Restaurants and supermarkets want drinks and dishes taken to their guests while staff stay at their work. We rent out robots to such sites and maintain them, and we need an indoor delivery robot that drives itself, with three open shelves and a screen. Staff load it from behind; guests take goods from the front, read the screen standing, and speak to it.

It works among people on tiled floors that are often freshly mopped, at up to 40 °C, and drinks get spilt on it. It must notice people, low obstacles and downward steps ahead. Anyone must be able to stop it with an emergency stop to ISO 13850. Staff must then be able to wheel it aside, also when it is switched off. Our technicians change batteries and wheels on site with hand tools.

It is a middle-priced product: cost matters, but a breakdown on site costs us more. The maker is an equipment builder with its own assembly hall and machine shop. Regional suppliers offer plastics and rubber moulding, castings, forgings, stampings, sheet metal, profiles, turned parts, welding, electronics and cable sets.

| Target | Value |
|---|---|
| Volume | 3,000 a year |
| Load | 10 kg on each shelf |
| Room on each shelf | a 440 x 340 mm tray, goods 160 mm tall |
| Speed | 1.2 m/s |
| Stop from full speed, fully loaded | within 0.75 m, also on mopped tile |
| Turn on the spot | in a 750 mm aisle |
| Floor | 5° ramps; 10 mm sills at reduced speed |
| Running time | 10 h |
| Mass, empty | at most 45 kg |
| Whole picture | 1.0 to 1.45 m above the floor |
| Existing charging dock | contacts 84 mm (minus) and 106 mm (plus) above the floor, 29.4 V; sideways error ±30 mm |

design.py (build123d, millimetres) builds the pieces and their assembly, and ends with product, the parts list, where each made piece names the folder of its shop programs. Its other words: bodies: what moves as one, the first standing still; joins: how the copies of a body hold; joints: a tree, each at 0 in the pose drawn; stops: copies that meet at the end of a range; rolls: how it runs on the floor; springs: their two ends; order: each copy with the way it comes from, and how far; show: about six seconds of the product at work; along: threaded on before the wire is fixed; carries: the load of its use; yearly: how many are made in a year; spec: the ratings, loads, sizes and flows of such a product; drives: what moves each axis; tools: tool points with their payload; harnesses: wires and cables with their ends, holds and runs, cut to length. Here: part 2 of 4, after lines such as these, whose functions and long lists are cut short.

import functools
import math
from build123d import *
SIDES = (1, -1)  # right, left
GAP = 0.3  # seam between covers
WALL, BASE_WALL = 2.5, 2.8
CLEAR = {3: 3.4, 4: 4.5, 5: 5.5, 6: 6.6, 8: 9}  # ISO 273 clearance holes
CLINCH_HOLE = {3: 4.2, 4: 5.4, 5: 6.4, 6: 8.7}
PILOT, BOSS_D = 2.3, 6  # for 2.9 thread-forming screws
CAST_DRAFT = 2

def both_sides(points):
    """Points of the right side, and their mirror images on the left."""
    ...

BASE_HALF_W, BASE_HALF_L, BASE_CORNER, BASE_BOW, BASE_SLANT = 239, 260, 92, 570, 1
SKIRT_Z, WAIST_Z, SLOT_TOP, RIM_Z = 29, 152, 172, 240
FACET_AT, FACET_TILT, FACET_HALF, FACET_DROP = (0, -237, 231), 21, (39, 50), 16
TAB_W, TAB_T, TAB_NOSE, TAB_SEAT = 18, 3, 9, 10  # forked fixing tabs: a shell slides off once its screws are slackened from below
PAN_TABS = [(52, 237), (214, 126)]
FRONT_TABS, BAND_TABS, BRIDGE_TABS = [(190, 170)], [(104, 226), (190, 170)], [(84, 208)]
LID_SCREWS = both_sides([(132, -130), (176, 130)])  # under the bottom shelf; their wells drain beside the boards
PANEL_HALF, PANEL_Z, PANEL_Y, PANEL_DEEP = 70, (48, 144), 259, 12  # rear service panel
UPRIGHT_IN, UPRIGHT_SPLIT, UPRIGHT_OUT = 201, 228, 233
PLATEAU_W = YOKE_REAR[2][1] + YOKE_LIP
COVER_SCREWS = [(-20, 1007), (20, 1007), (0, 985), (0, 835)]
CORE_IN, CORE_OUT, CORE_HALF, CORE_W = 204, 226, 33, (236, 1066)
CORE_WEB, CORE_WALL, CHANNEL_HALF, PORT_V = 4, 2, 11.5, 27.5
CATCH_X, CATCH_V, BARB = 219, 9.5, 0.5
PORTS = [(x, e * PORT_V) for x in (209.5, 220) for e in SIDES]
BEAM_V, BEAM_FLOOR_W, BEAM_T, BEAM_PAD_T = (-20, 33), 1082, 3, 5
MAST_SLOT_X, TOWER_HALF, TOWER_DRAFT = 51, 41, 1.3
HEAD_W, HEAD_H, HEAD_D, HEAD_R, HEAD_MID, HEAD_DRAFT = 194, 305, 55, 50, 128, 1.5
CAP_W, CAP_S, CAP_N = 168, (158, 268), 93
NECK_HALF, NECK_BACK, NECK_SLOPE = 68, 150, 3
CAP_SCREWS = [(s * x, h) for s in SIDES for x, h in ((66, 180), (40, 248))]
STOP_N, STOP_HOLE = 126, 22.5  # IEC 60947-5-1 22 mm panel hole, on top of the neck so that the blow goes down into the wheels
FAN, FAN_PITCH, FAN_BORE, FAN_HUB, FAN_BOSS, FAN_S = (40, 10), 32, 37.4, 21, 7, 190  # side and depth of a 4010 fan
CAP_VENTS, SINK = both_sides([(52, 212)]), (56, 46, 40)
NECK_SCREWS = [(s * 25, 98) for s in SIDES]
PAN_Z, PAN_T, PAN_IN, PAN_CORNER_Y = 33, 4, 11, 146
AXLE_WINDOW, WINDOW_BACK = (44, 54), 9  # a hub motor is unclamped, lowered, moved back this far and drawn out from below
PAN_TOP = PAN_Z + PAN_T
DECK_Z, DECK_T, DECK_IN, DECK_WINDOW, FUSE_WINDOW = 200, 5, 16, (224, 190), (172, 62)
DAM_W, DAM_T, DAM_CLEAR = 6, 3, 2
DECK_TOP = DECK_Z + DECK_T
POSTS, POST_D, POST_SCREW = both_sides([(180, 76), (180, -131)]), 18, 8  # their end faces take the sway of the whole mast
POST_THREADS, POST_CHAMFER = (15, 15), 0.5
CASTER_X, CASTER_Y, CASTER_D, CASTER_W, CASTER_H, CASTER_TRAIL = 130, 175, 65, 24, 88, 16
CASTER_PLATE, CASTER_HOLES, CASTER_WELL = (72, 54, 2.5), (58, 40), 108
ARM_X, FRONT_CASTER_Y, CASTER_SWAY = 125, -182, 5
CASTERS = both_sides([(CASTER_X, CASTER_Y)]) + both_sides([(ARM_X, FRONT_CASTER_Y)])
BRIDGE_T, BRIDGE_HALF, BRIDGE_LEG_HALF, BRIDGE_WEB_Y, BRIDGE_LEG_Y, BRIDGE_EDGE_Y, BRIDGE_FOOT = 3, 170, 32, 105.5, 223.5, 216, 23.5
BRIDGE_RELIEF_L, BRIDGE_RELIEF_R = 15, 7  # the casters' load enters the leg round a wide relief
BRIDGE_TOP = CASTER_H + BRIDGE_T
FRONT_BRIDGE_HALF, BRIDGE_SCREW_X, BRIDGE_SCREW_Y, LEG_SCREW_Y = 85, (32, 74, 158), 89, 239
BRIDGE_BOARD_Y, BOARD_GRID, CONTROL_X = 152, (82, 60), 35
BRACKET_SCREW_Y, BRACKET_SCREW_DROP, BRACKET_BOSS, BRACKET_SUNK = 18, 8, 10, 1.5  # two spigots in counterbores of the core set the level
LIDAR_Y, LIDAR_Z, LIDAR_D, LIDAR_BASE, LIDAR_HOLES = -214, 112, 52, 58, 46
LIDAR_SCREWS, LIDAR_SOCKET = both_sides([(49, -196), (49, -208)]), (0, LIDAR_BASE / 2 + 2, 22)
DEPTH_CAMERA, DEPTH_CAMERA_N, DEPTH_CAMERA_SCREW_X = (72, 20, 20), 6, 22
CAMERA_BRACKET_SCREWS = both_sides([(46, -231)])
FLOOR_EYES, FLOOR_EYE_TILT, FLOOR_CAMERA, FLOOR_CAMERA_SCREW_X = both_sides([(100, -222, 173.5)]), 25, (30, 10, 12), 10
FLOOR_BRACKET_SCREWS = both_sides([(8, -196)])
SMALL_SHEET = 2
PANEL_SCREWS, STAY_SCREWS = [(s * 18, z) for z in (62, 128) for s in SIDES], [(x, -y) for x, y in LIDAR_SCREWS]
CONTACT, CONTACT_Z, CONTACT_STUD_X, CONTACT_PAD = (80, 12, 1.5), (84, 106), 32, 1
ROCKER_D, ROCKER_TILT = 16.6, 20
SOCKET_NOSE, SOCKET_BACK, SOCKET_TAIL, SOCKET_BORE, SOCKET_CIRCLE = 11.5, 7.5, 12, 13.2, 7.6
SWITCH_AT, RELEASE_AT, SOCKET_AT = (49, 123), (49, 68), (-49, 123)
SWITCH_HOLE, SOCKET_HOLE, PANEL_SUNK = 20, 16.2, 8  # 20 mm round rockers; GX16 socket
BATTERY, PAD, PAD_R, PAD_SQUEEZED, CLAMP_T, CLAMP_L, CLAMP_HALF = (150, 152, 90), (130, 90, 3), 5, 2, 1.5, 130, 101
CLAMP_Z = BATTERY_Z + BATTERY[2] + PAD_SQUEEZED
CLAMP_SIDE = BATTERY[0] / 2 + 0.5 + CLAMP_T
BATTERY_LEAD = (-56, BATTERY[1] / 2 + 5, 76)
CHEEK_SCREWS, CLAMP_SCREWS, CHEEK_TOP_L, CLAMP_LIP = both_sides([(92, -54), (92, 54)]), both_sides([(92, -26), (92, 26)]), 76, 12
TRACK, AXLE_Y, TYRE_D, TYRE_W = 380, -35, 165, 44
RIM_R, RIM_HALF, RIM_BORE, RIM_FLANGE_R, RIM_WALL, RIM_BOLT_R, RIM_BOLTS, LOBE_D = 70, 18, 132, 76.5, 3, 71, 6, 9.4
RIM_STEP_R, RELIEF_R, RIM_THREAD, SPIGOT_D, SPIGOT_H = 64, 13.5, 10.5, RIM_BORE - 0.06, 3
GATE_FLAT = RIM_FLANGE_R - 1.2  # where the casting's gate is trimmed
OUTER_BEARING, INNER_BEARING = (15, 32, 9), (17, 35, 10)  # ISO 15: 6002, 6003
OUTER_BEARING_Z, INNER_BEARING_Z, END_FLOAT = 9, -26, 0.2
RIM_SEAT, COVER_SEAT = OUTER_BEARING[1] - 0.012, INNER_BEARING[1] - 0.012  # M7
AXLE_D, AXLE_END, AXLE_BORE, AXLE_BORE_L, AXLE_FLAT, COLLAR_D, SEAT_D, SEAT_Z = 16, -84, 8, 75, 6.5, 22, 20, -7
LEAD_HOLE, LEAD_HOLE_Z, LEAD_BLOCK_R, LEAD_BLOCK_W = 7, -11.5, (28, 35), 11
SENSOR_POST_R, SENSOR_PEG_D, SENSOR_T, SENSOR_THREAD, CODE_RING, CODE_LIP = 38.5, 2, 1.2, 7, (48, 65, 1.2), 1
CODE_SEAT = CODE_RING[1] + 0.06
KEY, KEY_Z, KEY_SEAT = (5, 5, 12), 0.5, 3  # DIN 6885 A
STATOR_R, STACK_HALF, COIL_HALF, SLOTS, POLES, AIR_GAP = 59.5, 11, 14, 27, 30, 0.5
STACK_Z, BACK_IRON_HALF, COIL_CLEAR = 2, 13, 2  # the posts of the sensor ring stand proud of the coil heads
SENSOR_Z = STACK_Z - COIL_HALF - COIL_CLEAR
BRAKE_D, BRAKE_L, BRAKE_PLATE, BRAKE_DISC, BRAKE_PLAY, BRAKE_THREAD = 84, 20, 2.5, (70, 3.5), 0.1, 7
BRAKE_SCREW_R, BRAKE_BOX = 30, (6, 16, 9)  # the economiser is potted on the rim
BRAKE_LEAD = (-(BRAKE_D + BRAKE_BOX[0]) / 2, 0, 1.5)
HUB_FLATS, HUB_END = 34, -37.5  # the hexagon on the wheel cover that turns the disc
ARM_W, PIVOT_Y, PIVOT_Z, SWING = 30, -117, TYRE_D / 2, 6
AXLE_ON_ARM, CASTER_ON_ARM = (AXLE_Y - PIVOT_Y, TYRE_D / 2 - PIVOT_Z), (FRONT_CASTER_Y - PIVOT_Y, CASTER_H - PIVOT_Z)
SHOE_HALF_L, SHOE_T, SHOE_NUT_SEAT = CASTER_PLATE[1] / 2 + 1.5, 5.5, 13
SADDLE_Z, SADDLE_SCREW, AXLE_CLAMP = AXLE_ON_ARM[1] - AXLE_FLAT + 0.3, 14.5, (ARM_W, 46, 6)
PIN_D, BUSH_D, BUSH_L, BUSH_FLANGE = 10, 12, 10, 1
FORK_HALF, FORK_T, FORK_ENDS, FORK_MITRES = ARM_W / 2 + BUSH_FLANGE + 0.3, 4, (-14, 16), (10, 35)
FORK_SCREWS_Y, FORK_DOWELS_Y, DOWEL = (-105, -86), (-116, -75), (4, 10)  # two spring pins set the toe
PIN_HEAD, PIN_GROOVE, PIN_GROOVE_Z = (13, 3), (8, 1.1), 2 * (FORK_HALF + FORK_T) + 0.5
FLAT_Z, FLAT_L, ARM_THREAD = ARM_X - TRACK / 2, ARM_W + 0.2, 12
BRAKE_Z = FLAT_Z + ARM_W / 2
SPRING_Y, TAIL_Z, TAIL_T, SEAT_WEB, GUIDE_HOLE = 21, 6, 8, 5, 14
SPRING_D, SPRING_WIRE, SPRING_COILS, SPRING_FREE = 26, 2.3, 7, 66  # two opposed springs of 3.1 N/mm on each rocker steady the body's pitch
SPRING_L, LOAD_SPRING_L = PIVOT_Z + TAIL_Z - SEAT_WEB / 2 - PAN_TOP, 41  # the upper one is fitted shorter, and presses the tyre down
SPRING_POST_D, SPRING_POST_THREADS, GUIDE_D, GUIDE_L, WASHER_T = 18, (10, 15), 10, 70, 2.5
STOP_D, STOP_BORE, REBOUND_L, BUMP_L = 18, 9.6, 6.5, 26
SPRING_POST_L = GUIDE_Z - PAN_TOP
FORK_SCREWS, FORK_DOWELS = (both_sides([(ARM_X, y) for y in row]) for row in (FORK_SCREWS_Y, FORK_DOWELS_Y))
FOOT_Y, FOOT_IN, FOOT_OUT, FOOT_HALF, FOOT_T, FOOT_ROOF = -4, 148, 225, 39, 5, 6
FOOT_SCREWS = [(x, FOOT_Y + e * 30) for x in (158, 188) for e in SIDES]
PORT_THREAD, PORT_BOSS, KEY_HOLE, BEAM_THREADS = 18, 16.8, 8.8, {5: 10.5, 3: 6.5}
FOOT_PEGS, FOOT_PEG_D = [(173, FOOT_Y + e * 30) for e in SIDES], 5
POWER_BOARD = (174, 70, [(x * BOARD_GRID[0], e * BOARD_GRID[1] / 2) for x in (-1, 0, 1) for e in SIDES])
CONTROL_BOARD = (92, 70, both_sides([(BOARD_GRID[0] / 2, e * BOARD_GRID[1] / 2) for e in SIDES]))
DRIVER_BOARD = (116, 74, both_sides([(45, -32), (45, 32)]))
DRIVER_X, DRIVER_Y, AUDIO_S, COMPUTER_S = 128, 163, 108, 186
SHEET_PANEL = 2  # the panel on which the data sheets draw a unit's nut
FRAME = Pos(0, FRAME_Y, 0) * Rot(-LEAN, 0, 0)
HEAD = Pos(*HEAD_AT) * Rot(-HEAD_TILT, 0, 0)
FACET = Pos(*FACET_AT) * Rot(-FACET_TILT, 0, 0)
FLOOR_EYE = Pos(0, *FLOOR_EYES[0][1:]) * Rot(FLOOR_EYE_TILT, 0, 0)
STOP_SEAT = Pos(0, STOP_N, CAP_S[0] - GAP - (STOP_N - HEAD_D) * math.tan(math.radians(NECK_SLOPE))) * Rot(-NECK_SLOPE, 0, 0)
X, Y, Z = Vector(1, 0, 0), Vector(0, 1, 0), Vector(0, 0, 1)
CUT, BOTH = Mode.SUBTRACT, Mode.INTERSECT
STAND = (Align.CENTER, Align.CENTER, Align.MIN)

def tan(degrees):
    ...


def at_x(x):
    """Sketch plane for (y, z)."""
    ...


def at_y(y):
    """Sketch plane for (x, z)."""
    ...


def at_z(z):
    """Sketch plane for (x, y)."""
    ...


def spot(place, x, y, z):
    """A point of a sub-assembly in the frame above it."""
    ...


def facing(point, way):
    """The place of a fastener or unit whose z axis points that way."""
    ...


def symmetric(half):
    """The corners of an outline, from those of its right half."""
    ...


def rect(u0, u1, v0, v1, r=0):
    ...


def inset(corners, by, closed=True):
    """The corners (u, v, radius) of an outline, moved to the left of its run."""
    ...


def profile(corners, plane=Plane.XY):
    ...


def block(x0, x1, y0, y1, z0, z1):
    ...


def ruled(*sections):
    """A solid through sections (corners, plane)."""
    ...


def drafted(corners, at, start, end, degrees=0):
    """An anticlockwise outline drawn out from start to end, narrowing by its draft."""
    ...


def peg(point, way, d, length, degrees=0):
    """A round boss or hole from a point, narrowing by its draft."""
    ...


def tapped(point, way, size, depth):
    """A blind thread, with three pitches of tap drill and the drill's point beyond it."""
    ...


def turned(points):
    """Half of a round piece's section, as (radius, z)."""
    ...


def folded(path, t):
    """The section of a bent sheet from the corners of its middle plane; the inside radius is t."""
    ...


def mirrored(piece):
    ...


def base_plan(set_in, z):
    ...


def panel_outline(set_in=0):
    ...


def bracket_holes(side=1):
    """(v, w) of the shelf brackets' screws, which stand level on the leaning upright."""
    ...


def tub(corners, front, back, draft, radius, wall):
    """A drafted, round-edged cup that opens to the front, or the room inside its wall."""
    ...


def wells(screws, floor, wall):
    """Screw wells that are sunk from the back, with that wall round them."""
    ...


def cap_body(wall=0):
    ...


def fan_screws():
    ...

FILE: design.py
def make_head_cap():
    seat = CAP_N - WALL - FAN_BOSS
    posts = [(x, seat, FAN_S + s) for x, s in fan_screws()]
    with BuildPart() as cap:
        add(cap_body())
        add(cap_body(WALL).cut(*wells(CAP_SCREWS, HEAD_D, WALL)), mode=CUT)
        add([*wells(CAP_SCREWS, HEAD_D, 0), *[peg((x, HEAD_D, s), Y, 3.2, WALL + 1) for x, s in CAP_SCREWS]], mode=CUT)
        add([peg((0, seat, FAN_S), Y, FAN_BORE + 2.4, FAN_BOSS, -1), *[peg(p, Y, BOSS_D, FAN_BOSS, -1) for p in posts]])  # the fan's duct and bosses
        add([peg((0, seat, FAN_S), Y, FAN_BORE, FAN_BOSS, 1), *[peg(p, Y, PILOT, FAN_BOSS + 0.7) for p in posts]], mode=CUT)
        with BuildSketch(at_y(CAP_N)):  # air comes in behind the fan, and leaves at both sides and under the neck
            for up in range(-15, 16, 5):
                with Locations((0, FAN_S + up)):
                    SlotOverall(round(2 * math.sqrt((FAN_BORE / 2 - 1.5) ** 2 - up ** 2)), 3)
            with Locations(*CAP_VENTS):
                with GridLocations(0, 6, 1, 6):
                    SlotOverall(28, 2.4)
        extrude(amount=WALL, mode=CUT)
    return cap.part


def neck_body(wall=0):
    """The hood between the head's back and the yoke, before it is trimmed to the yoke's top."""
    thicker = wall / math.cos(math.radians(NECK_SLOPE)) - wall
    front = inset(rect(-NECK_HALF, NECK_HALF, 20, CAP_S[0] - GAP - thicker, 16), wall)
    back = inset(rect(3 - NECK_HALF, NECK_HALF - 3, 22, CAP_S[0] - GAP - (NECK_BACK - wall - HEAD_D) * tan(NECK_SLOPE) - thicker, 16), wall)
    with BuildPart() as hood:
        add(ruled((front, at_y(HEAD_D)), (back, at_y(NECK_BACK - wall))))
        fillet(hood.edges().group_by(Axis.Y)[-1], 8 - wall)
    return hood.part


def make_neck(drilled=True):
    with BuildPart() as neck:
        add(neck_body())
        add(neck_body(WALL), mode=CUT)
        split(bisect_by=Plane(HEAD.inverse() * FRAME * Pos(0, 0, PLATEAU_W + GAP)), keep=Keep.TOP)
        add([peg((x, NECK_BACK, s), -Y, CLEAR[4], WALL) for x, s in NECK_SCREWS], mode=CUT)
        if drilled:
            add(peg((0, 0, 1), -Z, STOP_HOLE, WALL + 2).moved(STOP_SEAT), mode=CUT)
    return neck.part


# ---------------------------------------------------------------- chassis
def pierce(points, d, z=0, reach=10):
    """Upright holes through the sheet that lies at height z."""
    add([peg((x, y, z - reach), Z, d, 2 * reach) for x, y in points], mode=CUT)


def both_ends(points):
    return [(e * x, e * y) for e in SIDES for x, y in points]


def bridge_screws(half):
    return [*both_sides([(x, BRIDGE_SCREW_Y) for x in BRIDGE_SCREW_X if x < half]), (0, LEG_SCREW_Y)]


def half_turn(points):
    return [(-x, -y) for x, y in points]


def pan_bridge_screws():
    return bridge_screws(BRIDGE_HALF) + half_turn(bridge_screws(FRONT_BRIDGE_HALF))


def make_pan():
    tab_x, tab_y = PAN_TABS[1]
    with BuildPart() as pan:
        with BuildSketch():
            add(base_plan(PAN_IN, 0))
            with Locations(*both_sides([(CASTER_X, CASTER_Y + CASTER_WELL / 2), (ARM_X, FRONT_CASTER_Y + CASTER_SWAY - CASTER_WELL / 2)])):
                SlotOverall(2 * CASTER_WELL, CASTER_WELL, rotation=90, mode=CUT)
            with Locations(*both_ends(both_sides([(BASE_HALF_W, BASE_HALF_L)]))):
                Rectangle(2 * (BASE_HALF_W - CASTER_X), 2 * (BASE_HALF_L - PAN_CORNER_Y), mode=CUT)
                RectangleRounded(2 * (BASE_HALF_W - tab_x + 2) + TAB_W, 2 * (BASE_HALF_L - tab_y - TAB_SEAT), 3, mode=CUT)  # room for the roots of the tabs
            with Locations(*both_sides([(TRACK / 2, AXLE_Y + WINDOW_BACK)])):
                RectangleRounded(TYRE_W + 9, TYRE_D + WINDOW_BACK, 6, mode=CUT)
            with Locations(*both_sides([(TRACK / 2 + BRAKE_Z + BRAKE_L, AXLE_Y + WINDOW_BACK)])):
                RectangleRounded(2 * BRAKE_L + 2, BRAKE_D + WINDOW_BACK, 6, mode=CUT)
            with Locations(*both_sides([(ARM_X, AXLE_Y)])):
                RectangleRounded(*AXLE_WINDOW, 6, mode=CUT)
        extrude(amount=PAN_T, dir=Z)
        tips = [e for e in pan.edges().filter_by(Axis.Z) for x, y, _ in [map(abs, e.center())]
                if y > BRIDGE_EDGE_Y or math.isclose(y, PAN_CORNER_Y) or x > tab_x and y > tab_y]
        fillet(tips, 4)
        pierce(both_ends(both_sides(PAN_TABS)), CLINCH_HOLE[4])
        pierce(pan_bridge_screws() + FORK_SCREWS, CLINCH_HOLE[6])
        pierce(FORK_DOWELS, DOWEL[0])
        pierce(CHEEK_SCREWS, CLINCH_HOLE[5])
        pierce(POSTS, CLEAR[POST_SCREW])
        pierce(both_sides([(ARM_X, SPRING_Y)]), CLEAR[8])
    return pan.part


def bridge_path():
    low, high = PAN_TOP + BRIDGE_T / 2, CASTER_H + BRIDGE_T / 2
    return [(BRIDGE_WEB_Y - BRIDGE_FOOT, low), (BRIDGE_WEB_Y, low), (BRIDGE_WEB_Y, high), (BRIDGE_LEG_Y, high),
            (BRIDGE_LEG_Y, low), (BRIDGE_LEG_Y + BRIDGE_FOOT, low)]


def caster_screws(casters):
    return [(x + a * CASTER_HOLES[0] / 2, y + b * CASTER_HOLES[1] / 2) for x, y in casters for a in SIDES for b in SIDES]


def bridge_blank(half, root):
    """root: the corners between the free edge and the leg."""
    plan = symmetric([(half, BRIDGE_WEB_Y - BRIDGE_FOOT - 5), (half, BRIDGE_EDGE_Y, 12), *root, (BRIDGE_LEG_HALF, BASE_HALF_L)])
    with BuildPart() as bridge:
        extrude(profile(folded(bridge_path(), BRIDGE_T), at_x(0)), amount=half, both=True)
        extrude(profile(plan), amount=BRIDGE_TOP + 1, mode=BOTH)
        pierce(bridge_screws(half), CLEAR[6], PAN_TOP)
    return bridge.part


def make_caster_bridge():
    relief = [(BRIDGE_LEG_HALF + BRIDGE_RELIEF_L, BRIDGE_EDGE_Y, 3), (BRIDGE_LEG_HALF, BRIDGE_EDGE_Y - BRIDGE_RELIEF_L, BRIDGE_RELIEF_R)]
    with BuildPart() as bridge:
        add(bridge_blank(BRIDGE_HALF, relief))
        pierce(caster_screws(CASTERS[:2]), CLINCH_HOLE[6], CASTER_H)
        pierce(STAY_SCREWS + both_sides(BRIDGE_TABS), CLINCH_HOLE[4], CASTER_H)
        pierce([(x, BRIDGE_BOARD_Y + y) for x, y in POWER_BOARD[2]], CLINCH_HOLE[3], CASTER_H)
        pierce(both_sides([(DRIVER_X + y, DRIVER_Y + x) for x, y in DRIVER_BOARD[2]]), CLINCH_HOLE[3], CASTER_H)
        add([peg((x, BRIDGE_LEG_Y - 5, z), Y, CLINCH_HOLE[4], 10) for x, z in PANEL_SCREWS[:2]], mode=CUT)
    return bridge.part


def make_front_bridge():
    """Drawn like the caster bridge, and fitted turned round."""
    with BuildPart() as bridge:
        add(bridge_blank(FRONT_BRIDGE_HALF, [(BRIDGE_LEG_HALF, BRIDGE_EDGE_Y, 2)]))
        pierce(half_turn(LIDAR_SCREWS), CLINCH_HOLE[4], CASTER_H)
        pierce([(x - CONTROL_X, BRIDGE_BOARD_Y + y) for x, y in CONTROL_BOARD[2]], CLINCH_HOLE[3], CASTER_H)
    return bridge.part


def stay_path():
    z = BRIDGE_TOP + BRIDGE_T / 2
    return [(STAY_SCREWS[0][1] - 7, z), (BRIDGE_LEG_Y, z), (BRIDGE_LEG_Y, PANEL_SCREWS[2][1] + 8)]


def make_panel_stay():
    wide, narrow = STAY_SCREWS[0][0] + 8, PANEL_SCREWS[2][0] + 8
    plan = symmetric([(wide, 0), (wide, BRIDGE_EDGE_Y - 1, 3), (narrow, BRIDGE_EDGE_Y - 1, 2), (narrow, BASE_HALF_L)])
    with BuildPart() as stay:
        extrude(profile(folded(stay_path(), BRIDGE_T), at_x(0)), amount=wide, both=True)
        extrude(profile(plan), amount=DECK_Z, mode=BOTH)
        pierce(STAY_SCREWS, CLEAR[4], BRIDGE_TOP)
        add([peg((x, BRIDGE_LEG_Y - 5, z), Y, CLINCH_HOLE[4], 10) for x, z in PANEL_SCREWS[2:]], mode=CUT)
    return stay.part


def tab_screws():
    """The screws of the front shell and the rear band, under the deck."""
    return [(x, -y) for x, y in both_sides(FRONT_TABS)] + both_sides(BAND_TABS)


def floor_bracket_screws():
    return [(eye + x, y) for eye, *_ in FLOOR_EYES for x, y in FLOOR_BRACKET_SCREWS]


def make_deck():
    x, y = FRONT_TABS[0]
    with BuildPart() as deck:
        with BuildSketch():
            add(base_plan(DECK_IN, 0))
            RectangleRounded(*DECK_WINDOW, 20, mode=CUT)
            with Locations((0, BRIDGE_BOARD_Y)):  # the fuses and the battery's plug are reached from the hatch
                RectangleRounded(*FUSE_WINDOW, 10, mode=CUT)
            with Locations(*both_ends(both_sides([(BASE_HALF_W, BASE_HALF_L)]))):  # room for the roots of the tabs
                RectangleRounded(2 * (BASE_HALF_W - x + 2) + TAB_W, 2 * (BASE_HALF_L - y - TAB_SEAT), 3, mode=CUT)
        extrude(amount=DECK_T, dir=Z)
        pierce(POSTS, CLEAR[POST_SCREW])
        pierce(both_sides(FOOT_SCREWS), CLINCH_HOLE[6])
        pierce(both_sides(FOOT_PEGS), FOOT_PEG_D + 0.3)
        pierce(tab_screws() + floor_bracket_screws() + LID_SCREWS + CAMERA_BRACKET_SCREWS, CLINCH_HOLE[4])
    return deck.part


def dam_outline(grow=0):
    half = DECK_WINDOW[0] / 2
    return inset(rect(-half, half, -DECK_WINDOW[1] / 2, BRIDGE_BOARD_Y + FUSE_WINDOW[1] / 2, 20), -DAM_CLEAR - grow)


def make_deck_dam():
    """A self-adhesive frame of closed-cell foam keeps what runs onto the deck away from its windows."""
    with BuildPart() as dam:
        extrude(profile(dam_outline(DAM_W)), amount=DAM_T)
        extrude(profile(dam_outline()), amount=DAM_T, mode=CUT)
    return dam.part


def post(d, length, size, depths):
    with BuildPart() as bar:
        Cylinder(d / 2, length, align=STAND)
        chamfer(bar.edges().filter_by(GeomType.CIRCLE), POST_CHAMFER)
        add([tapped((0, 0, 0), Z, size, depths[0]), tapped((0, 0, length), -Z, size, depths[1])], mode=CUT)
    return bar.part


def make_deck_post():
    return post(POST_D, DECK_Z - PAN_TOP, POST_SCREW, POST_THREADS)


def make_spring_post():
    return post(SPRING_POST_D, SPRING_POST_L, 8, SPRING_POST_THREADS)


def cradle_path():
    y, z = BATTERY[1] / 2 + 0.5 + CLAMP_T / 2, PAN_TOP + CLAMP_T / 2
    return [(-y, z + 25), (-y, z), (y, z), (y, z + 25)]


def make_battery_cradle():
    plan = symmetric([(60, -100), (60, -CLAMP_L / 2, 3), (CLAMP_HALF, -CLAMP_L / 2, 3), (CLAMP_HALF, CLAMP_L / 2, 3), (60, CLAMP_L / 2, 3), (60, 100)])
    with BuildPart() as cradle:
        extrude(profile(folded(cradle_path(), CLAMP_T), at_x(0)), amount=CLAMP_HALF, both=True)
        extrude(profile(plan), amount=CLAMP_Z, mode=BOTH)
        pierce(CHEEK_SCREWS, CLEAR[5], PAN_TOP)
    return cradle.part


def cheek_path():
    x, low, high = CLAMP_SIDE - CLAMP_T / 2, PAN_TOP + 1.5 * CLAMP_T, CLAMP_Z - CLAMP_T / 2
    return [(CLAMP_HALF, low), (x, low), (x, high), (CLAMP_HALF, high)]


def make_battery_cheek():
    """Two cheeks guide the battery and carry the harness; they stay when it is changed."""
    side = symmetric([(CLAMP_L / 2, 0), (CLAMP_L / 2, CLAMP_Z - 6, 4), (CHEEK_TOP_L / 2, CLAMP_Z - 6, 2), (CHEEK_TOP_L / 2, CLAMP_Z + 1)])
    with BuildPart() as cheek:
        extrude(profile(folded(cheek_path(), CLAMP_T), at_y(0)), amount=CLAMP_L / 2, both=True)
        add(drafted(side, at_x, 0, CLAMP_HALF), mode=BOTH)
        pierce(CHEEK_SCREWS[:2], CLEAR[5], PAN_TOP)
        pierce(CLAMP_SCREWS[:2], CLINCH_HOLE[5], CLAMP_Z)
    return cheek.part


def clamp_path():
    y, z = PAD[1] / 2 + 4, CLAMP_Z + CLAMP_T / 2
    return [(-y, z + CLAMP_LIP), (-y, z), (y, z), (y, z + CLAMP_LIP)]


def make_battery_clamp():
    with BuildPart() as clamp:
        extrude(profile(folded(clamp_path(), CLAMP_T), at_x(0)), amount=CLAMP_HALF, both=True)
        pierce(CLAMP_SCREWS, CLEAR[5], CLAMP_Z)
    return clamp.part


def make_battery_pad():
    with BuildPart() as pad:
        with BuildSketch():
            RectangleRounded(*PAD[:2], PAD_R)
        extrude(amount=PAD[2])
    return pad.part


def make_battery():
    with BuildPart() as battery:
        Box(*BATTERY, align=STAND)
        fillet(battery.edges(), 4)
        add(peg(BATTERY_LEAD, -Y, 14, 6))
    return battery.part


def lidar_bracket_path():
    low, high = BRIDGE_TOP + SMALL_SHEET / 2, LIDAR_Z - SMALL_SHEET / 2
    return symmetric([(57, low), (37, low), (37, high)])


def lidar_holes():
    return both_sides([(LIDAR_HOLES / 2, LIDAR_Y + e * (LIDAR_HOLES / 2 - 5)) for e in SIDES])


def make_lidar_bracket():
    with BuildPart() as bracket:
        extrude(profile(folded(lidar_bracket_path(), SMALL_SHEET), at_y(LIDAR_Y)), amount=24.5, both=True)
        pierce(LIDAR_SCREWS, CLEAR[4], BRIDGE_TOP)
        pierce(lidar_holes(), CLEAR[3], LIDAR_Z)
    return bracket.part


def make_lidar():
    with BuildPart() as lidar:
        Box(LIDAR_BASE, LIDAR_BASE, 30, align=STAND)
        fillet(lidar.edges().filter_by(Axis.Z), 6)
        Cylinder(LIDAR_D / 2, SLOT_TOP + 6 - LIDAR_Z, align=STAND)
        fillet(lidar.edges().sort_by(Axis.Z)[-1], 3)
        add(block(-5, 5, -2, 0, -3, 3).translate(LIDAR_SOCKET))
        add([peg((x, y - LIDAR_Y, 0), Z, 3, 6) for x, y in lidar_holes()], mode=CUT)
    return lidar.part


def camera_bracket_path():
    top, z = spot(FACET, 0, DEPTH_CAMERA_N + DEPTH_CAMERA[1] + SMALL_SHEET / 2, 9), DECK_TOP + SMALL_SHEET / 2
    return [(-239, z), (top.Y - (top.Z - z) * tan(FACET_TILT), z), (top.Y, top.Z)]


def make_camera_bracket():
    back = DEPTH_CAMERA_N + DEPTH_CAMERA[1]
    with BuildPart() as bracket:
        extrude(profile(folded(camera_bracket_path(), SMALL_SHEET), at_x(0)), amount=54, both=True)
        pierce(CAMERA_BRACKET_SCREWS, CLEAR[4], DECK_TOP)
        add([peg((s * DEPTH_CAMERA_SCREW_X, back - 1, 0), Y, CLEAR[3], 5).moved(FACET) for s in SIDES], mode=CUT)
        add(drafted(rect(-6, 6, -5, 20, 3), at_y, back - 1, back + 4).moved(FACET), mode=CUT)  # notch for the lead
    return bracket.part


def make_depth_camera():
    w, d, h = DEPTH_CAMERA
    with BuildPart() as camera:
        add(drafted(rect(-w / 2, w / 2, -h / 2, h / 2, 8), at_y, 0, d))
        add([peg((x, 0, 0), Y, lens, 1) for x, lens in ((-22, 10), (0, 7), (22, 10))], mode=CUT)
        add([peg((s * DEPTH_CAMERA_SCREW_X, d, 0), -Y, 3, 6) for s in SIDES], mode=CUT)
        add(peg((0, d, 0), Y, 7, 6))
    return camera.part


def floor_bracket_path():
    foot, z = spot(FLOOR_EYE, 0, FLOOR_CAMERA[1] + SMALL_SHEET / 2, -FLOOR_CAMERA[2] / 2), DECK_Z - SMALL_SHEET / 2
    return [(FLOOR_BRACKET_SCREWS[0][1] + 7, z), (foot.Y - (z - foot.Z) * tan(FLOOR_EYE_TILT), z), (foot.Y, foot.Z)]


def make_floor_bracket():
    width, back, _ = FLOOR_CAMERA
    with BuildPart() as bracket:
        extrude(profile(folded(floor_bracket_path(), SMALL_SHEET), at_x(0)), amount=width / 2, both=True)
        pierce(FLOOR_BRACKET_SCREWS, CLEAR[4], DECK_Z)
        add([peg((s * FLOOR_CAMERA_SCREW_X, back - 1, 0), Y, CLEAR[3], 5).moved(FLOOR_EYE) for s in SIDES], mode=CUT)
        add(drafted(rect(-5.5, 5.5, -20, 4, 1.5), at_y, back - 1, back + 4).moved(FLOOR_EYE), mode=CUT)  # notch for the plug
    return bracket.part


def make_floor_camera():
    w, d, h = FLOOR_CAMERA
    with BuildPart() as camera:
        add(drafted(rect(-w / 2, w / 2, -h / 2, h / 2, 3), at_y, 0, d))
        add([peg((s * 3.5, 0, 0), Y, 5, 0.6) for s in SIDES], mode=CUT)  # emitter and lens
        add([peg((s * FLOOR_CAMERA_SCREW_X, d, 0), -Y, 3, 6) for s in SIDES], mode=CUT)
        add(block(-4.2, 4.2, d, d + SMALL_SHEET, -2.2, 2.2))
    return camera.part


def panel_body(wall=0):
    return tub(panel_outline(), PANEL_Y - PANEL_DEEP, PANEL_Y, 1.5, 3, wall)


def panel_wells(wall):
    """The wells of the four screws, and the three that keep the switches and the socket inside the base's outline."""
    guards = [peg((x, PANEL_Y - PANEL_SUNK - wall, z), Y, 26 + 1.6 * wall, 20, -1) for x, z in (SWITCH_AT, RELEASE_AT, SOCKET_AT)]
    return [*guards, *[peg((x, BRIDGE_LEG_Y + BRIDGE_T / 2 + WALL - wall, z), Y, 9 + 1.6 * wall, 40, -1) for x, z in PANEL_SCREWS]]


def contact_studs():
    return both_sides([(CONTACT_STUD_X, z) for z in CONTACT_Z])


def make_service_panel():
    with BuildPart() as panel:
        add(panel_body())
        add(panel_body(WALL), mode=CUT)
        add([well.split(at_y(PANEL_Y - 1)) for well in panel_wells(WALL)])
        add([*panel_wells(0), *[peg((x, BRIDGE_LEG_Y, z), Y, CLEAR[4], 8) for x, z in PANEL_SCREWS]], mode=CUT)
        with BuildSketch(at_y(PANEL_Y)):
            with Locations(*[(0, z) for z in CONTACT_Z]):
                SlotOverall(CONTACT[0] + 4, CONTACT[1] + 4)
        extrude(amount=-CONTACT_PAD)
        holes = [(SWITCH_AT, SWITCH_HOLE), (RELEASE_AT, SWITCH_HOLE), (SOCKET_AT, SOCKET_HOLE), *[(p, CLEAR[3]) for p in contact_studs()]]
        add([peg((x, PANEL_Y - PANEL_DEEP, z), Y, d, 2 * PANEL_DEEP) for (x, z), d in holes], mode=CUT)
    return panel.part


def make_dock_contact():
    with BuildPart() as contact:
        with BuildSketch():
            SlotOverall(*CONTACT[:2])
            with GridLocations(2 * CONTACT_STUD_X, 0, 2, 1):
                Circle(1.5, mode=CUT)
        extrude(amount=CONTACT[2])
    return contact.part


def make_main_switch():
    r = SWITCH_HOLE / 2 - 0.15
    with BuildPart() as switch:
        revolve(turned([(0, -14), (r, -14), (r, 0), (11.5, 0), (11.5, 2, 1), (0, 2)]), Axis.Z)
        add(drafted(symmetric([(r - 0.2, -13), (r + 0.9, -WALL - 0.4), (r - 0.2, -WALL)]), at_y, -2.5, 2.5))  # sprung wings
        Sphere(ROCKER_D / 2 + 0.2, mode=CUT)
        with Locations((0, 3.5, -18), (0, -3.5, -18)):
            Box(4.8, 0.8, 8)
    return switch.part


def make_switch_rocker():
    side = [(-10, -ROCKER_D / 4), (10, -ROCKER_D / 4), *[(y, 1.8 + abs(y) * tan(ROCKER_TILT / 2)) for y in (10, 0, -10)]]
    with BuildPart() as rocker:
        Sphere(ROCKER_D / 2)
        add(drafted(side, at_x, -10, 10).rotate(Axis.X, ROCKER_TILT / 2), mode=BOTH)
    return rocker.part


def make_charge_socket():
    with BuildPart() as shell:
        r = SOCKET_BORE / 2
        revolve(turned([(r, -SOCKET_BACK), (8, -SOCKET_BACK), (8, -2.5), (9.5, -2.5), (9.5, 0), (8, 0),
                        (8, SOCKET_NOSE - 0.4), (7.6, SOCKET_NOSE), (r, SOCKET_NOSE)]), Axis.Z)
        add(block(-1.1, 1.1, r - 0.6, r + 0.6, 0, SOCKET_NOSE), mode=CUT)  # slot for the plug's key
    return shell.part


def socket_pins():
    """Plus, minus, and the inhibit pin that the charger's plug links to minus."""
    return [(p.position.X, p.position.Y) for p in PolarLocations(SOCKET_CIRCLE / 2, 3, 150)]


def make_socket_insert():
    with BuildPart() as insert:
        add(peg((0, 0, -SOCKET_BACK), Z, SOCKET_BORE, SOCKET_BACK + 1))
        pierce(socket_pins(), 2)
    return insert.part


def make_socket_pins():
    with BuildPart() as pins:
        add([peg((x, y, -SOCKET_TAIL), Z, 2, SOCKET_TAIL + SOCKET_NOSE - 2) for x, y in socket_pins()])
        chamfer(pins.faces().group_by(Axis.Z)[-1].edges(), 0.4)
        add([peg((x, y, -SOCKET_TAIL), Z, 1.28, 4) for x, y in socket_pins()], mode=CUT)  # solder cups
    return pins.part


def make_socket_nut():
    with BuildPart() as nut:
        with BuildSketch(at_z(SHEET_PANEL)):
            RegularPolygon(9, 6, major_radius=False)
            Circle(8.04, mode=CUT)
        extrude(amount=2)
    return nut.part


# ---------------------------------------------------------------- casters
def make_caster_plate():
    t = CASTER_PLATE[2]
    with BuildPart() as plate:
        with BuildSketch():
            RectangleRounded(*CASTER_PLATE[:2], 6)
            with GridLocations(*CASTER_HOLES, 2, 2):
                Circle(CLEAR[6] / 2, mode=CUT)
        extrude(amount=-t)
        revolve(turned([(0, -t), (16, -t), (20, -6.5), (4, -6.5), (4, -13.7), (6, -13.7), (5, -15.5), (0, -15.5)]), Axis.Z)  # upper race and king pin
    return plate.part


def make_caster_fork():
    axle, inside = CASTER_D / 2 - CASTER_H, CASTER_W / 2 + 2
    with BuildPart() as fork:
        extrude(profile([(-21, -11), (-21, -20), (CASTER_TRAIL - 5, axle - 9, 8), (CASTER_TRAIL + 11, axle - 9, 8), (21, -11)], at_x(0)),
                amount=inside + 2.5, both=True)
        add(drafted(rect(-inside, inside, -CASTER_H, -13.5, 3), at_y, -50, 50), mode=CUT)
        add(peg((0, 0, -11), Z, 44, 4.4, 20))
        Hole(4.1, 15)
        add(peg((-inside, CASTER_TRAIL, axle), X, 6, 2 * inside))
        add([peg((s * (inside + 2.5), CASTER_TRAIL, axle), s * X, 11, 3, 20) for s in SIDES])
    return fork.part


def make_caster_wheel():
    r, w = CASTER_D / 2, CASTER_W / 2
    half = [(3.1, w + 1.8), (8, w + 1.8), (8, w - 1), (r - 8, w - 1), (r - 8, w), (r, w, 6)]
    with BuildPart() as wheel:
        revolve(turned(half + [(c[0], -c[1], *c[2:]) for c in half[::-1]]), Axis.Z)
    return wheel.part

# ---------------------------------------------------------------- hub motors
def rim_bolts():
    return [(p.position.X, p.position.Y) for p in PolarLocations(RIM_BOLT_R, RIM_BOLTS, 30)]


def tyre_seat():
    """The rim's drum with the six lobes that take the cover's screws and key the tyre."""
    return peg((0, 0, RIM_HALF), -Z, 2 * RIM_R, 2 * RIM_HALF, 0.9).fuse(*[peg((x, y, RIM_HALF), -Z, LOBE_D, 2 * RIM_HALF, 0.9) for x, y in rim_bolts()])


def make_wheel_rim(stock=0):
    """With stock, the die casting."""
    bore, seat, outside, slope = RIM_BORE / 2 - stock, RIM_SEAT / 2 - stock, RIM_HALF + RIM_WALL, tan(1.7) * bool(stock)
    lead, shoulder = 0 if stock else 0.5, STACK_Z + BACK_IRON_HALF
    room = [(0, -RIM_HALF), (bore + lead, -RIM_HALF), (bore - slope, 1 - RIM_HALF), (bore - slope * (shoulder + RIM_HALF), shoulder),
            (RIM_STEP_R, shoulder), (RIM_STEP_R - 0.4, RIM_HALF, 2),
            (20.5, RIM_HALF, 2), (20, OUTER_BEARING_Z), (seat + lead, OUTER_BEARING_Z), (seat - 2 * slope, OUTER_BEARING_Z + 1), (seat - 18 * slope, RIM_HALF),
            (RELIEF_R, RIM_HALF), (RELIEF_R - 1, RIM_HALF + 2), (0, RIM_HALF + 2)]
    with BuildPart() as rim:
        add(tyre_seat())
        revolve(turned([(0, RIM_HALF), (RIM_FLANGE_R, RIM_HALF), (RIM_FLANGE_R - 0.2, outside, 1), (21, outside), (17, outside + 2), (0, outside + 2)]), Axis.Z)
        revolve(turned(room), Axis.Z, mode=CUT)
        split(bisect_by=at_x(GATE_FLAT), keep=Keep.BOTTOM)
        if not stock:
            add([tapped((x, y, -RIM_HALF), Z, 4, RIM_THREAD) for x, y in rim_bolts()], mode=CUT)
    return rim.part


def hub_outline():
    return [(p.position.X, p.position.Y, 3) for p in PolarLocations(HUB_FLATS / math.sqrt(3), 6)]


def make_wheel_cover(stock=0):
    """With stock, the die casting."""
    seat, spigot, outside, mouth = COVER_SEAT / 2 - stock, SPIGOT_D / 2 + stock, -RIM_HALF - RIM_WALL, INNER_BEARING_Z + INNER_BEARING[2]
    lead, slope, back = 0 if stock else 0.5, tan(3) * bool(stock), INNER_BEARING_Z - 2.5
    lip, crest = CODE_SEAT / 2, CODE_LIP - RIM_HALF  # centres the code ring
    section = [(0, back), (21, back, 1), (21.5, outside, 2), (RIM_FLANGE_R - 0.2, outside), (RIM_FLANGE_R, -RIM_HALF), (spigot + 3 * slope, -RIM_HALF),
               (spigot + slope, SPIGOT_H - 1 - RIM_HALF), (spigot - lead, SPIGOT_H - RIM_HALF),
               (62.5, SPIGOT_H - RIM_HALF), (62, -RIM_HALF), (lip + 2.3, -RIM_HALF), (lip + 1.8, crest), (lip - stock + 0.6 * lead, crest),
               (lip - stock - slope / 2, crest - 0.3), (lip - stock - slope, -RIM_HALF), (21.5, -RIM_HALF), (21, mouth),
               (seat + lead, mouth), (seat - slope, mouth - 1), (seat - 10 * slope, INNER_BEARING_Z), (0, INNER_BEARING_Z)]
    with BuildPart() as cover:
        revolve(turned(section), Axis.Z)
        add(drafted(hub_outline(), at_z, back, HUB_END, 1))
        add(peg((0, 0, INNER_BEARING_Z), -Z, 2 * (RELIEF_R + 1.3), INNER_BEARING_Z - HUB_END, 3), mode=CUT)
        pierce(rim_bolts(), CLEAR[4], outside)
        split(bisect_by=at_x(GATE_FLAT), keep=Keep.BOTTOM)
    return cover.part


def make_tyre():
    r, w, edge = TYRE_D / 2, TYRE_W / 2, RIM_FLANGE_R + 0.3
    half = [(RIM_R - 3, RIM_HALF), (edge, RIM_HALF), (edge + 0.2, w), (r, w, 4.5)]
    with BuildPart() as tyre:
        revolve(turned(half + [(c[0], -c[1], *c[2:]) for c in half[::-1]]), Axis.Z)
        add(tyre_seat(), mode=CUT)
    return tyre.part


def axle_steps():
    """Diameter and end of each step from the lead's end on; the axle stands still, so the journals are g6; the stator's seat is a press fit."""
    return [(AXLE_D - 0.02, INNER_BEARING_Z), (INNER_BEARING[0] - 0.01, INNER_BEARING_Z + INNER_BEARING[2] + END_FLOAT), (COLLAR_D, SEAT_Z),
            (SEAT_D + 0.03, OUTER_BEARING_Z), (OUTER_BEARING[0] - 0.01, RIM_HALF)]


def axle_outline(steps):
    """(radius, z) along the axle; each step has its lead-in at the end that faces away from the collar."""
    points, start = [], AXLE_END
    for d, end in steps:
        points += [(d / 2 - 0.5, start), (d / 2, start + 0.9)] if end < SEAT_Z else [(d / 2, start)]
        points += [(d / 2, end - 0.9), (d / 2 - 0.5, end)] if end > SEAT_Z else [(d / 2, end)]
        start = end
    return points


def make_axle():
    with BuildPart() as axle:
        bore = [(0, AXLE_END + AXLE_BORE_L + 0.3 * AXLE_BORE), (AXLE_BORE / 2, AXLE_END + AXLE_BORE_L), (AXLE_BORE / 2, AXLE_END)]
        revolve(turned([*axle_outline(axle_steps()), (0, RIM_HALF), *bore]), Axis.Z)
        add(block(AXLE_FLAT, AXLE_D, -AXLE_D, AXLE_D, FLAT_Z - FLAT_L / 2, FLAT_Z + FLAT_L / 2), mode=CUT)
        add(peg((0, 0, LEAD_HOLE_Z), X, LEAD_HOLE, COLLAR_D), mode=CUT)  # its edges are rounded by hand for the sleeved lead
        with BuildSketch(at_x(SEAT_D / 2 - KEY_SEAT)):
            with Locations((0, KEY_Z)):
                SlotOverall(KEY[2], KEY[0], rotation=90)
        extrude(amount=KEY[1], mode=CUT)
    return axle.part


def make_lead_grommet():
    with BuildPart() as grommet:
        revolve(turned([(2.6, -2), (5.5, -2, 1), (5.5, 0), (AXLE_BORE / 2 + 0.3, 0), (AXLE_BORE / 2 + 0.3, 5), (3.4, 6), (2.6, 6)]), Axis.Z)
    return grommet.part


def make_stator_key():
    with BuildPart() as key:
        with BuildSketch(at_x(SEAT_D / 2 - KEY_SEAT)):
            with Locations((0, KEY_Z)):
                SlotOverall(KEY[2] - 0.1, KEY[0], rotation=90)
        extrude(amount=KEY[1])
    return key.part


def sensor_posts():
    """The stator's posts for the sensor ring: three with a thread, and two with a peg that centres it and clocks it to the teeth."""
    posts = [(p.position.X, p.position.Y) for p in PolarLocations(SENSOR_POST_R, 6)]
    return posts[1::2], posts[2::2]


def make_stator():
    screws, pegs = sensor_posts()
    with BuildPart() as stator:
        with BuildSketch(at_z(STACK_Z - STACK_HALF)):
            Circle(42)
            with PolarLocations(0, SLOTS):
                Polygon((40, -2.5), (56.5, -2.5), (57.5, -5.6), (STATOR_R - 0.3, -5.6), (STATOR_R - 0.3, 5.6), (57.5, 5.6), (56.5, 2.5), (40, 2.5), align=None)
            Circle(37, mode=CUT)
        extrude(amount=2 * STACK_HALF)
        revolve(turned([(SEAT_D / 2, SEAT_Z), (16, SEAT_Z), (16, -1.5), (38, -1.5), (38, 1.5), (16, 1.5), (16, 8), (SEAT_D / 2, 8)]), Axis.Z)
        add(block(*LEAD_BLOCK_R, -LEAD_BLOCK_W, -0.5, SENSOR_Z + 0.1, 0))  # potted joint of the phase leads with the coils
        add([peg((x, y, 0), -Z, 6.6, -SENSOR_Z) for x, y in screws + pegs])
        add([peg((x, y, SENSOR_Z), -Z, SENSOR_PEG_D, SENSOR_T + 0.5) for x, y in pegs])
        chamfer(stator.edges().group_by(Axis.Z)[0], 0.4)
        add([peg((x, y, SENSOR_Z), Z, 3, SENSOR_THREAD) for x, y in screws], mode=CUT)
        add(block(0, SEAT_D / 2 + 2.3, -KEY[0] / 2, KEY[0] / 2, SEAT_Z, 8), mode=CUT)
    return stator.part


def make_stator_winding():
    coil = drafted(rect(-4.6, 4.6, -COIL_HALF, COIL_HALF, 3), at_x, 43, 56).cut(block(40, 60, -2.5, 2.5, -STACK_HALF, STACK_HALF))
    with BuildPart() as winding:
        with PolarLocations(0, SLOTS):
            add(coil)
        revolve(turned(rect(44, 46, 0.5 - COIL_HALF, -STACK_HALF - 0.5)), Axis.Z)  # the links between the coils
    return winding.part


def make_magnet_ring():
    inside = STATOR_R + AIR_GAP
    with BuildPart() as ring:
        revolve(turned(rect(inside + 3, RIM_BORE / 2 - 0.02, -BACK_IRON_HALF, BACK_IRON_HALF)), Axis.Z)
        with PolarLocations(0, POLES):
            add(block(inside, inside + 3.5, -5.5, 5.5, -STACK_HALF, STACK_HALF))
    return ring.part


def make_sensor_ring():
    """Three Hall sensors look at the magnets' ends, the encoder chip at the code ring, 0.8 away."""
    screws, pegs = sensor_posts()
    with BuildPart() as board:
        revolve(turned(rect(24, 61, SENSOR_Z - SENSOR_T, SENSOR_Z)), Axis.Z)
        with PolarLocations(0, 3, 0, 24):
            add(block(58, 61, -2, 2, SENSOR_Z, STACK_Z - STACK_HALF - 1.5))
        add(block(26, 31, -2.5, 2.5, SENSOR_Z - 2, SENSOR_Z))
        add(block(*LEAD_BLOCK_R, 0.5, LEAD_BLOCK_W, SENSOR_Z, LEAD_HOLE_Z + 2.5))  # potted end of its own lead
        pierce(screws, CLEAR[3], SENSOR_Z)
        pierce(pegs, SENSOR_PEG_D + 0.05, SENSOR_Z)
    return board.part


def make_code_ring():
    return make_sleeve(*CODE_RING)


def brake_screws():
    return [(0, e * BRAKE_SCREW_R) for e in SIDES]


def make_brake():
    """Coil body, armature and outer plate, drawn released; the back lies on z = 0, and its bore centres it on the axle."""
    plate, (high, wide, long) = BRAKE_L - BRAKE_PLATE, BRAKE_BOX
    armature, r, pilot, recess = plate - BRAKE_DISC[1] - 2 * BRAKE_PLAY, BRAKE_D / 2, AXLE_D / 2 + 0.02, HUB_END - BRAKE_Z - 1.5
    with BuildPart() as brake:
        revolve(turned([(pilot, 0), (r, 0, 1), (r, armature), (21, armature), (21, recess), (pilot + 0.5, recess), (pilot, recess - 0.5)]), Axis.Z)
        revolve(turned(rect(23, r, plate, BRAKE_L)), Axis.Z)
        with PolarLocations(r - 3.2, 3):  # spacer sleeves
            add(peg((0, 0, armature), Z, 5.5, plate - armature))
        add(block(-r - high, 2 - r, -wide / 2, wide / 2, BRAKE_LEAD[2], BRAKE_LEAD[2] + long))
        add([peg((x, y, 0), Z, 4, BRAKE_THREAD) for x, y in brake_screws()], mode=CUT)
    return brake.part


def make_brake_disc():
    d, t = BRAKE_DISC
    with BuildPart() as disc:
        add(peg((0, 0, BRAKE_L - BRAKE_PLATE - BRAKE_PLAY), -Z, d, t))
        add(drafted(inset(hub_outline(), -BRAKE_PLAY), at_z, 0, BRAKE_L), mode=CUT)
    return disc.part


def make_bearing_ring(size, outer):
    bore, outside, width = size
    split_r = (bore + 0.32 * (outside - bore)) / 2
    with BuildPart() as ring:
        revolve(turned(rect(*((split_r + 0.05, outside / 2) if outer else (bore / 2, split_r)), 0, width)), Axis.Z)
        if outer:  # the seals lie a little below the faces
            add([peg((0, 0, z), Z, outside - 0.3 * (outside - bore), 0.3) for z in (0, width - 0.3)], mode=CUT)
    return ring.part


# ---------------------------------------------------------------- suspension
def parted(corners, half, degrees):
    """An outline drawn out to both sides of x = 0, with its draft."""
    narrow = inset(corners, half * tan(degrees))
    return ruled((narrow, at_x(-half)), (corners, at_x(0)), (narrow, at_x(half)))


def spring_pocket(way):
    """A spring's seat and half of the hole for its guide, open upward (1) or downward (-1)."""
    floor = SEAT_WEB / 2
    section = [(0, 0), (GUIDE_HOLE / 2, 0), (GUIDE_HOLE / 2 + 0.3, floor), (SPRING_D / 2 + 0.5, floor), (SPRING_D / 2 + 1, TAIL_T), (0, TAIL_T)]
    return Solid.revolve(turned(section), 360, Axis.Z).moved(facing((0, SPRING_Y - PIVOT_Y, TAIL_Z), way * Z))


def make_swing_arm(stock=0):
    """With stock, the die casting."""
    (y, z), (c, face), half, tail, r = AXLE_ON_ARM, CASTER_ON_ARM, ARM_W / 2, SPRING_Y - PIVOT_Y, AXLE_D / 2 - 2.5 * stock
    toe, top, under, over = CASTER_PLATE[1] / 2, face + SHOE_T, TAIL_Z - TAIL_T / 2, TAIL_Z + TAIL_T / 2
    front, rear = y - BRAKE_SCREW_R, y + BRAKE_SCREW_R
    side = [(c - 22, face), (c + SHOE_HALF_L + 3, face, 4), (-16, -11, 14), (20, -11, 30), (y - 24, SADDLE_Z), (rear + 5, SADDLE_Z, 2), (rear + 7, under, 2),
            (tail + 17, under, 2), (tail + 17, over, 2), (tail - 18, over, 8), (y + 16, 13, 8), (-30, 20, 30), (c - 18, 20, 5), (c - 22, top)]
    shoe = rect(c - toe, c + toe, face - 1, top + 0.8, 1)
    pockets = [(2, [(c - 18, 11.9, 1.5), (c + toe + 2, 11.9, 3), (-9.6, -10.5, 2), (-9.6, 15.8, 2), (-30, 16.8, 25), (c - 16, 16.8, 2)]),
               (2, rect(-6.8, 6.8, 9.6, 15.2, 2)),
               (2, [(9.6, -7.8, 2), (20, -7.8, 25), (front - 4.5, -4.4, 2), (front - 4.5, 2, 3), (front - 1.5, 5, 3), (front - 1.5, 12.3, 2), (9.6, 14.6, 2)]),
               (4.7, [(front + 4.5, -3, 2), (y - 11, -3, 2), (y - 11, 5, 8), (y - 3, 11.2, 1), (front + 1.5, 12.2, 2), (front + 1.5, 5, 3), (front + 4.5, 2, 3)]),
               (4.7, [(y + 11, -3, 2), (rear - 4.5, -3, 2), (rear - 4.5, 4.4, 4), (rear + 7, 4.4, 1), (rear + 7, 7.6, 1), (y + 16, 10.3, 3), (y + 3, 11, 1), (y + 11, 5, 8)])]
    with BuildPart() as arm:
        add(parted(side, half, 1.5))
        add(parted(shoe, CASTER_PLATE[0] / 2, 1))  # the front caster's shoe
        add([drafted(pocket, at_x, s * half, s * floor, 3) for floor, pocket in pockets for s in SIDES], mode=CUT)
        add([spring_pocket(way) for way in SIDES], mode=CUT)
        if stock:
            add([peg((0, 0, 0), s * X, BUSH_D - 4 * stock, half, -2.5) for s in SIDES], mode=CUT)
            add([peg((0, u, z), s * X, CLEAR[4] - 4 * stock, half, -2.5) for u in (front, rear) for s in SIDES], mode=CUT)
            add(parted(rect(y - r, y + r, z - 3 * r, z + r, r - 0.1), half + 1, -2.5), mode=CUT)
        else:
            add([peg((-half, 0, 0), X, BUSH_D, ARM_W), peg((-half, y, z), X, AXLE_D, ARM_W), block(-half, half, y - r, y + r, z - 2 * r, z)], mode=CUT)
            add([tapped((0, y + e * SADDLE_SCREW, SADDLE_Z), Z, 5, ARM_THREAD) for e in SIDES], mode=CUT)
            add([peg((-half, u, z), X, CLEAR[4], ARM_W) for u in (front, rear)], mode=CUT)
            add(block(-CASTER_PLATE[0], CASTER_PLATE[0], c - SHOE_HALF_L, c + SHOE_HALF_L, 0, face), mode=CUT)
            pierce(caster_screws([(0, c)]), CLEAR[6], top)
            add([peg((u, v, top), Z, SHOE_NUT_SEAT, 2) for u, v in caster_screws([(0, c)])], mode=CUT)
    return arm.part


def make_axle_clamp():
    with BuildPart() as clamp:
        with BuildSketch():
            RectangleRounded(*AXLE_CLAMP[:2], 4)
            with GridLocations(0, 2 * SADDLE_SCREW, 1, 2):
                Circle(CLEAR[5] / 2, mode=CUT)
        extrude(amount=AXLE_CLAMP[2])
    return clamp.part


def fork_section():
    """An extruded channel, as (x, z) about the pivot."""
    floor, outside = PAN_TOP - PIVOT_Z, FORK_HALF + FORK_T
    return symmetric([(outside, floor, 1), (outside, 12, 1), (FORK_HALF, 12, 2), (FORK_HALF, floor + FORK_T, 4)])


def fork_holes():
    return [(y - PIVOT_Y, d) for row, d in ((FORK_SCREWS_Y, CLEAR[6]), (FORK_DOWELS_Y, DOWEL[0])) for y in row]


def make_pivot_fork():
    with BuildPart() as fork:
        extrude(profile(fork_section(), at_y(0)), amount=PIVOT_Z, both=True)
        for end, mitre, keep in zip(FORK_ENDS, FORK_MITRES, (Keep.TOP, Keep.BOTTOM)):  # clear of the caster's swing and of the brake
            split(bisect_by=Plane(Pos(0, end, 0) * Rot(mitre - 90, 0, 0)), keep=keep)
        add(peg((-ARM_W, 0, 0), X, PIN_D, 2 * ARM_W), mode=CUT)
        add([peg((0, y, PAN_TOP - PIVOT_Z), Z, d, FORK_T) for y, d in fork_holes()], mode=CUT)
    return fork.part


def make_fork_dowel():
    d, length = DOWEL
    with BuildPart() as pin:
        Cylinder(d / 2, length)
        chamfer(pin.edges().filter_by(GeomType.CIRCLE), 0.4)
        Cylinder(0.3 * d, length, mode=CUT)
        add(block(0, d, -0.25, 0.25, -length, length), mode=CUT)
    return pin.part


def pin_outline():
    """(radius, z) from the tip to the head, whose underside is z = 0."""
    r, tip = PIN_D / 2 - 0.02, PIN_GROOVE_Z + 4
    return [(r - 0.8, tip), (r, tip - 1.4), (r, 0), (PIN_HEAD[0] / 2, 0), (PIN_HEAD[0] / 2, -PIN_HEAD[1])]


def make_pivot_pin():
    points = pin_outline()
    with BuildPart() as pin:
        revolve(turned([(0, points[0][1]), *points, (0, points[-1][1])]), Axis.Z)
        revolve(turned(rect(PIN_GROOVE[0] / 2, PIN_D, PIN_GROOVE_Z, PIN_GROOVE_Z + PIN_GROOVE[1])), Axis.Z, mode=CUT)  # DIN 6799 8
    return pin.part


def make_pin_clip():
    with BuildPart() as clip:
        with BuildSketch():
            Circle(8)
            Circle(PIN_GROOVE[0] / 2, mode=CUT)
            Polygon((-3.3, 0), (3.3, 0), (3.3, 3), (6, 9), (-6, 9), (-3.3, 3), align=None, mode=CUT)
        extrude(amount=1)
    return clip.part


def make_pivot_bush():
    with BuildPart() as bush:
        tip = BUSH_FLANGE - BUSH_L
        revolve(turned([(PIN_D / 2 + 0.02, tip), (BUSH_D / 2 - 0.4, tip), (BUSH_D / 2, tip + 0.8), (BUSH_D / 2, 0),
                        (9, 0), (9, BUSH_FLANGE), (PIN_D / 2 + 0.02, BUSH_FLANGE)]), Axis.Z)
    return bush.part


def make_sleeve(bore, outside, length):
    with BuildPart() as tube:
        Cylinder(outside / 2, length, align=STAND)
        Hole(bore / 2)
    return tube.part


def make_spring():
    return make_sleeve(SPRING_D - 2 * SPRING_WIRE, SPRING_D, SPRING_L)


def make_load_spring():
    return make_sleeve(SPRING_D - 2 * SPRING_WIRE, SPRING_D, LOAD_SPRING_L)


def make_bump_stop():
    return make_sleeve(STOP_BORE, STOP_D, BUMP_L)


def make_rebound_stop():
    return make_sleeve(STOP_BORE, STOP_D, REBOUND_L)


def make_guide_screw():
    with BuildPart() as screw:
        revolve(turned([(0, -13), (3.2, -13), (4, -12.2), (4, 0), (GUIDE_D / 2, 0), (GUIDE_D / 2, GUIDE_L),
                        (8, GUIDE_L), (8, GUIDE_L + 7, 1), (0, GUIDE_L + 7)]), Axis.Z)
        with BuildSketch(at_z(GUIDE_L + 7)):
            RegularPolygon(2.5, 6, major_radius=False)
        extrude(amount=-4, mode=CUT)
    return screw.part


# ---------------------------------------------------------------- loop frame
def foot_pockets():
    """Room for the heads of the core's screws, open below and to the outside."""
    roof = Plane(FRAME * Pos(0, 0, CORE_W[0] - FOOT_ROOF))
    return [drafted(rect(CORE_IN - 1.2, FOOT_OUT + 10, *sorted((FOOT_Y + e * 15.5, FOOT_Y + e * (FOOT_HALF - 3))), 2.5),
                    at_z, DECK_TOP, DECK_TOP + 32, 1.6).split(roof, Keep.BOTTOM) for e in SIDES]


def make_upright_foot_right(drilled=True):
    seat, wall = Plane(FRAME * Pos(0, 0, CORE_W[0])), CORE_IN - 4.5
    with BuildPart() as foot:
        add(drafted(rect(FOOT_IN, wall + 2, FOOT_Y - FOOT_HALF + 1, FOOT_Y + FOOT_HALF - 1, 6), at_z, DECK_TOP, DECK_TOP + FOOT_T, CAST_DRAFT))
        for e in SIDES:
            add(drafted(rect(wall, FOOT_OUT, *sorted((FOOT_Y + e * 12, FOOT_Y + e * FOOT_HALF)), 3), at_z, DECK_TOP, DECK_TOP + 40, 1).split(seat, Keep.BOTTOM))
            y = FOOT_Y + e * 17
            add(ruled((rect(FOOT_IN + 3, wall + 2, y - 2, y + 2), at_z(DECK_TOP + FOOT_T)), (rect(wall - 1, wall + 2, y - 1.3, y + 1.3), at_z(DECK_TOP + 25))))  # gusset
        add([peg((x, spot(FRAME, x, v, CORE_W[0] - FOOT_ROOF / 2).Y, DECK_TOP), Z, PORT_BOSS, 40, 1).split(seat, Keep.BOTTOM) for x, v in PORTS[2:]])
        add(foot_pockets(), mode=CUT)
        add([peg((x, y, DECK_TOP), -Z, FOOT_PEG_D, 3, 3) for x, y in FOOT_PEGS])
        add([peg((x, y, DECK_TOP), Z, CLEAR[6], FOOT_T, -4) for x, y in FOOT_SCREWS], mode=CUT)
        if drilled:
            add([peg((x, v, CORE_W[0]), -Z, CLEAR[6], FOOT_ROOF).moved(FRAME) for x, v in PORTS], mode=CUT)
    return foot.part


def make_upright_foot_left(drilled=True):
    return mirrored(make_upright_foot_right(drilled))


def core_section():
    """Two boxes with screw ports on a web; between them a cable channel, whose ribs the outer cover hooks behind."""
    half = [(CORE_IN + CORE_WEB, CHANNEL_HALF, 1), (CATCH_X, CHANNEL_HALF), (CATCH_X, CATCH_V), (CATCH_X + 1.5, CATCH_V), (CATCH_X + 3, CHANNEL_HALF),
            (CORE_OUT, CHANNEL_HALF, 1), (CORE_OUT, CORE_HALF, 2), (CORE_IN, CORE_HALF, 2)]
    with BuildSketch() as section:
        add(profile(half + [(c[0], -c[1], *c[2:]) for c in half[::-1]]))
        add([profile(rect(CORE_IN + CORE_WEB, CORE_OUT - CORE_WALL, *sorted((e * (CHANNEL_HALF + CORE_WALL), e * (PORT_V - 5))))) for e in SIDES], mode=CUT)
        with Locations(*PORTS):
            Circle(2.5, mode=CUT)
        with Locations(*[(x, v - math.copysign(3.5, v)) for x, v in PORTS]):
            Rectangle(2.4, 4, mode=CUT)
    return section.sketch


def make_upright_core_right():
    with BuildPart() as core:
        extrude(at_z(CORE_W[0]) * core_section(), amount=CORE_W[1] - CORE_W[0], dir=Z)
        add([peg((x, v, w), way, 6, PORT_THREAD) for x, v in PORTS for w, way in zip(CORE_W, (Z, -Z))], mode=CUT)
        add([peg((CORE_IN, v, w), X, CLEAR[5], CORE_WEB) for v, w in bracket_holes()], mode=CUT)
        add([peg((CORE_IN, v, w), X, BRACKET_BOSS, BRACKET_SUNK) for v, w in bracket_holes()], mode=CUT)
        add([peg((CORE_OUT, v, w), -X, KEY_HOLE, CORE_WALL) for v, w in bracket_holes()], mode=CUT)
        add([peg((CORE_IN, v, w), X, 3, CORE_WEB) for v, w in COVER_SCREWS], mode=CUT)
    return core.part


def make_upright_core_left():
    return mirrored(make_upright_core_right())


def beam_underside():
    return symmetric([(-CORE_OUT, CORE_W[1]), (-UPRIGHT_IN, CORE_W[1]), (-150, BEAM_FLOOR_W)])


def beam_tower(wall=0):
    return drafted(inset(rect(-TOWER_HALF, TOWER_HALF, BEAM_V[0] + 0.4, BEAM_V[1] - 0.4, 8), wall), at_z, BEAM_FLOOR_W, PLATEAU_W - WALL - 1.5 * wall, TOWER_DRAFT)
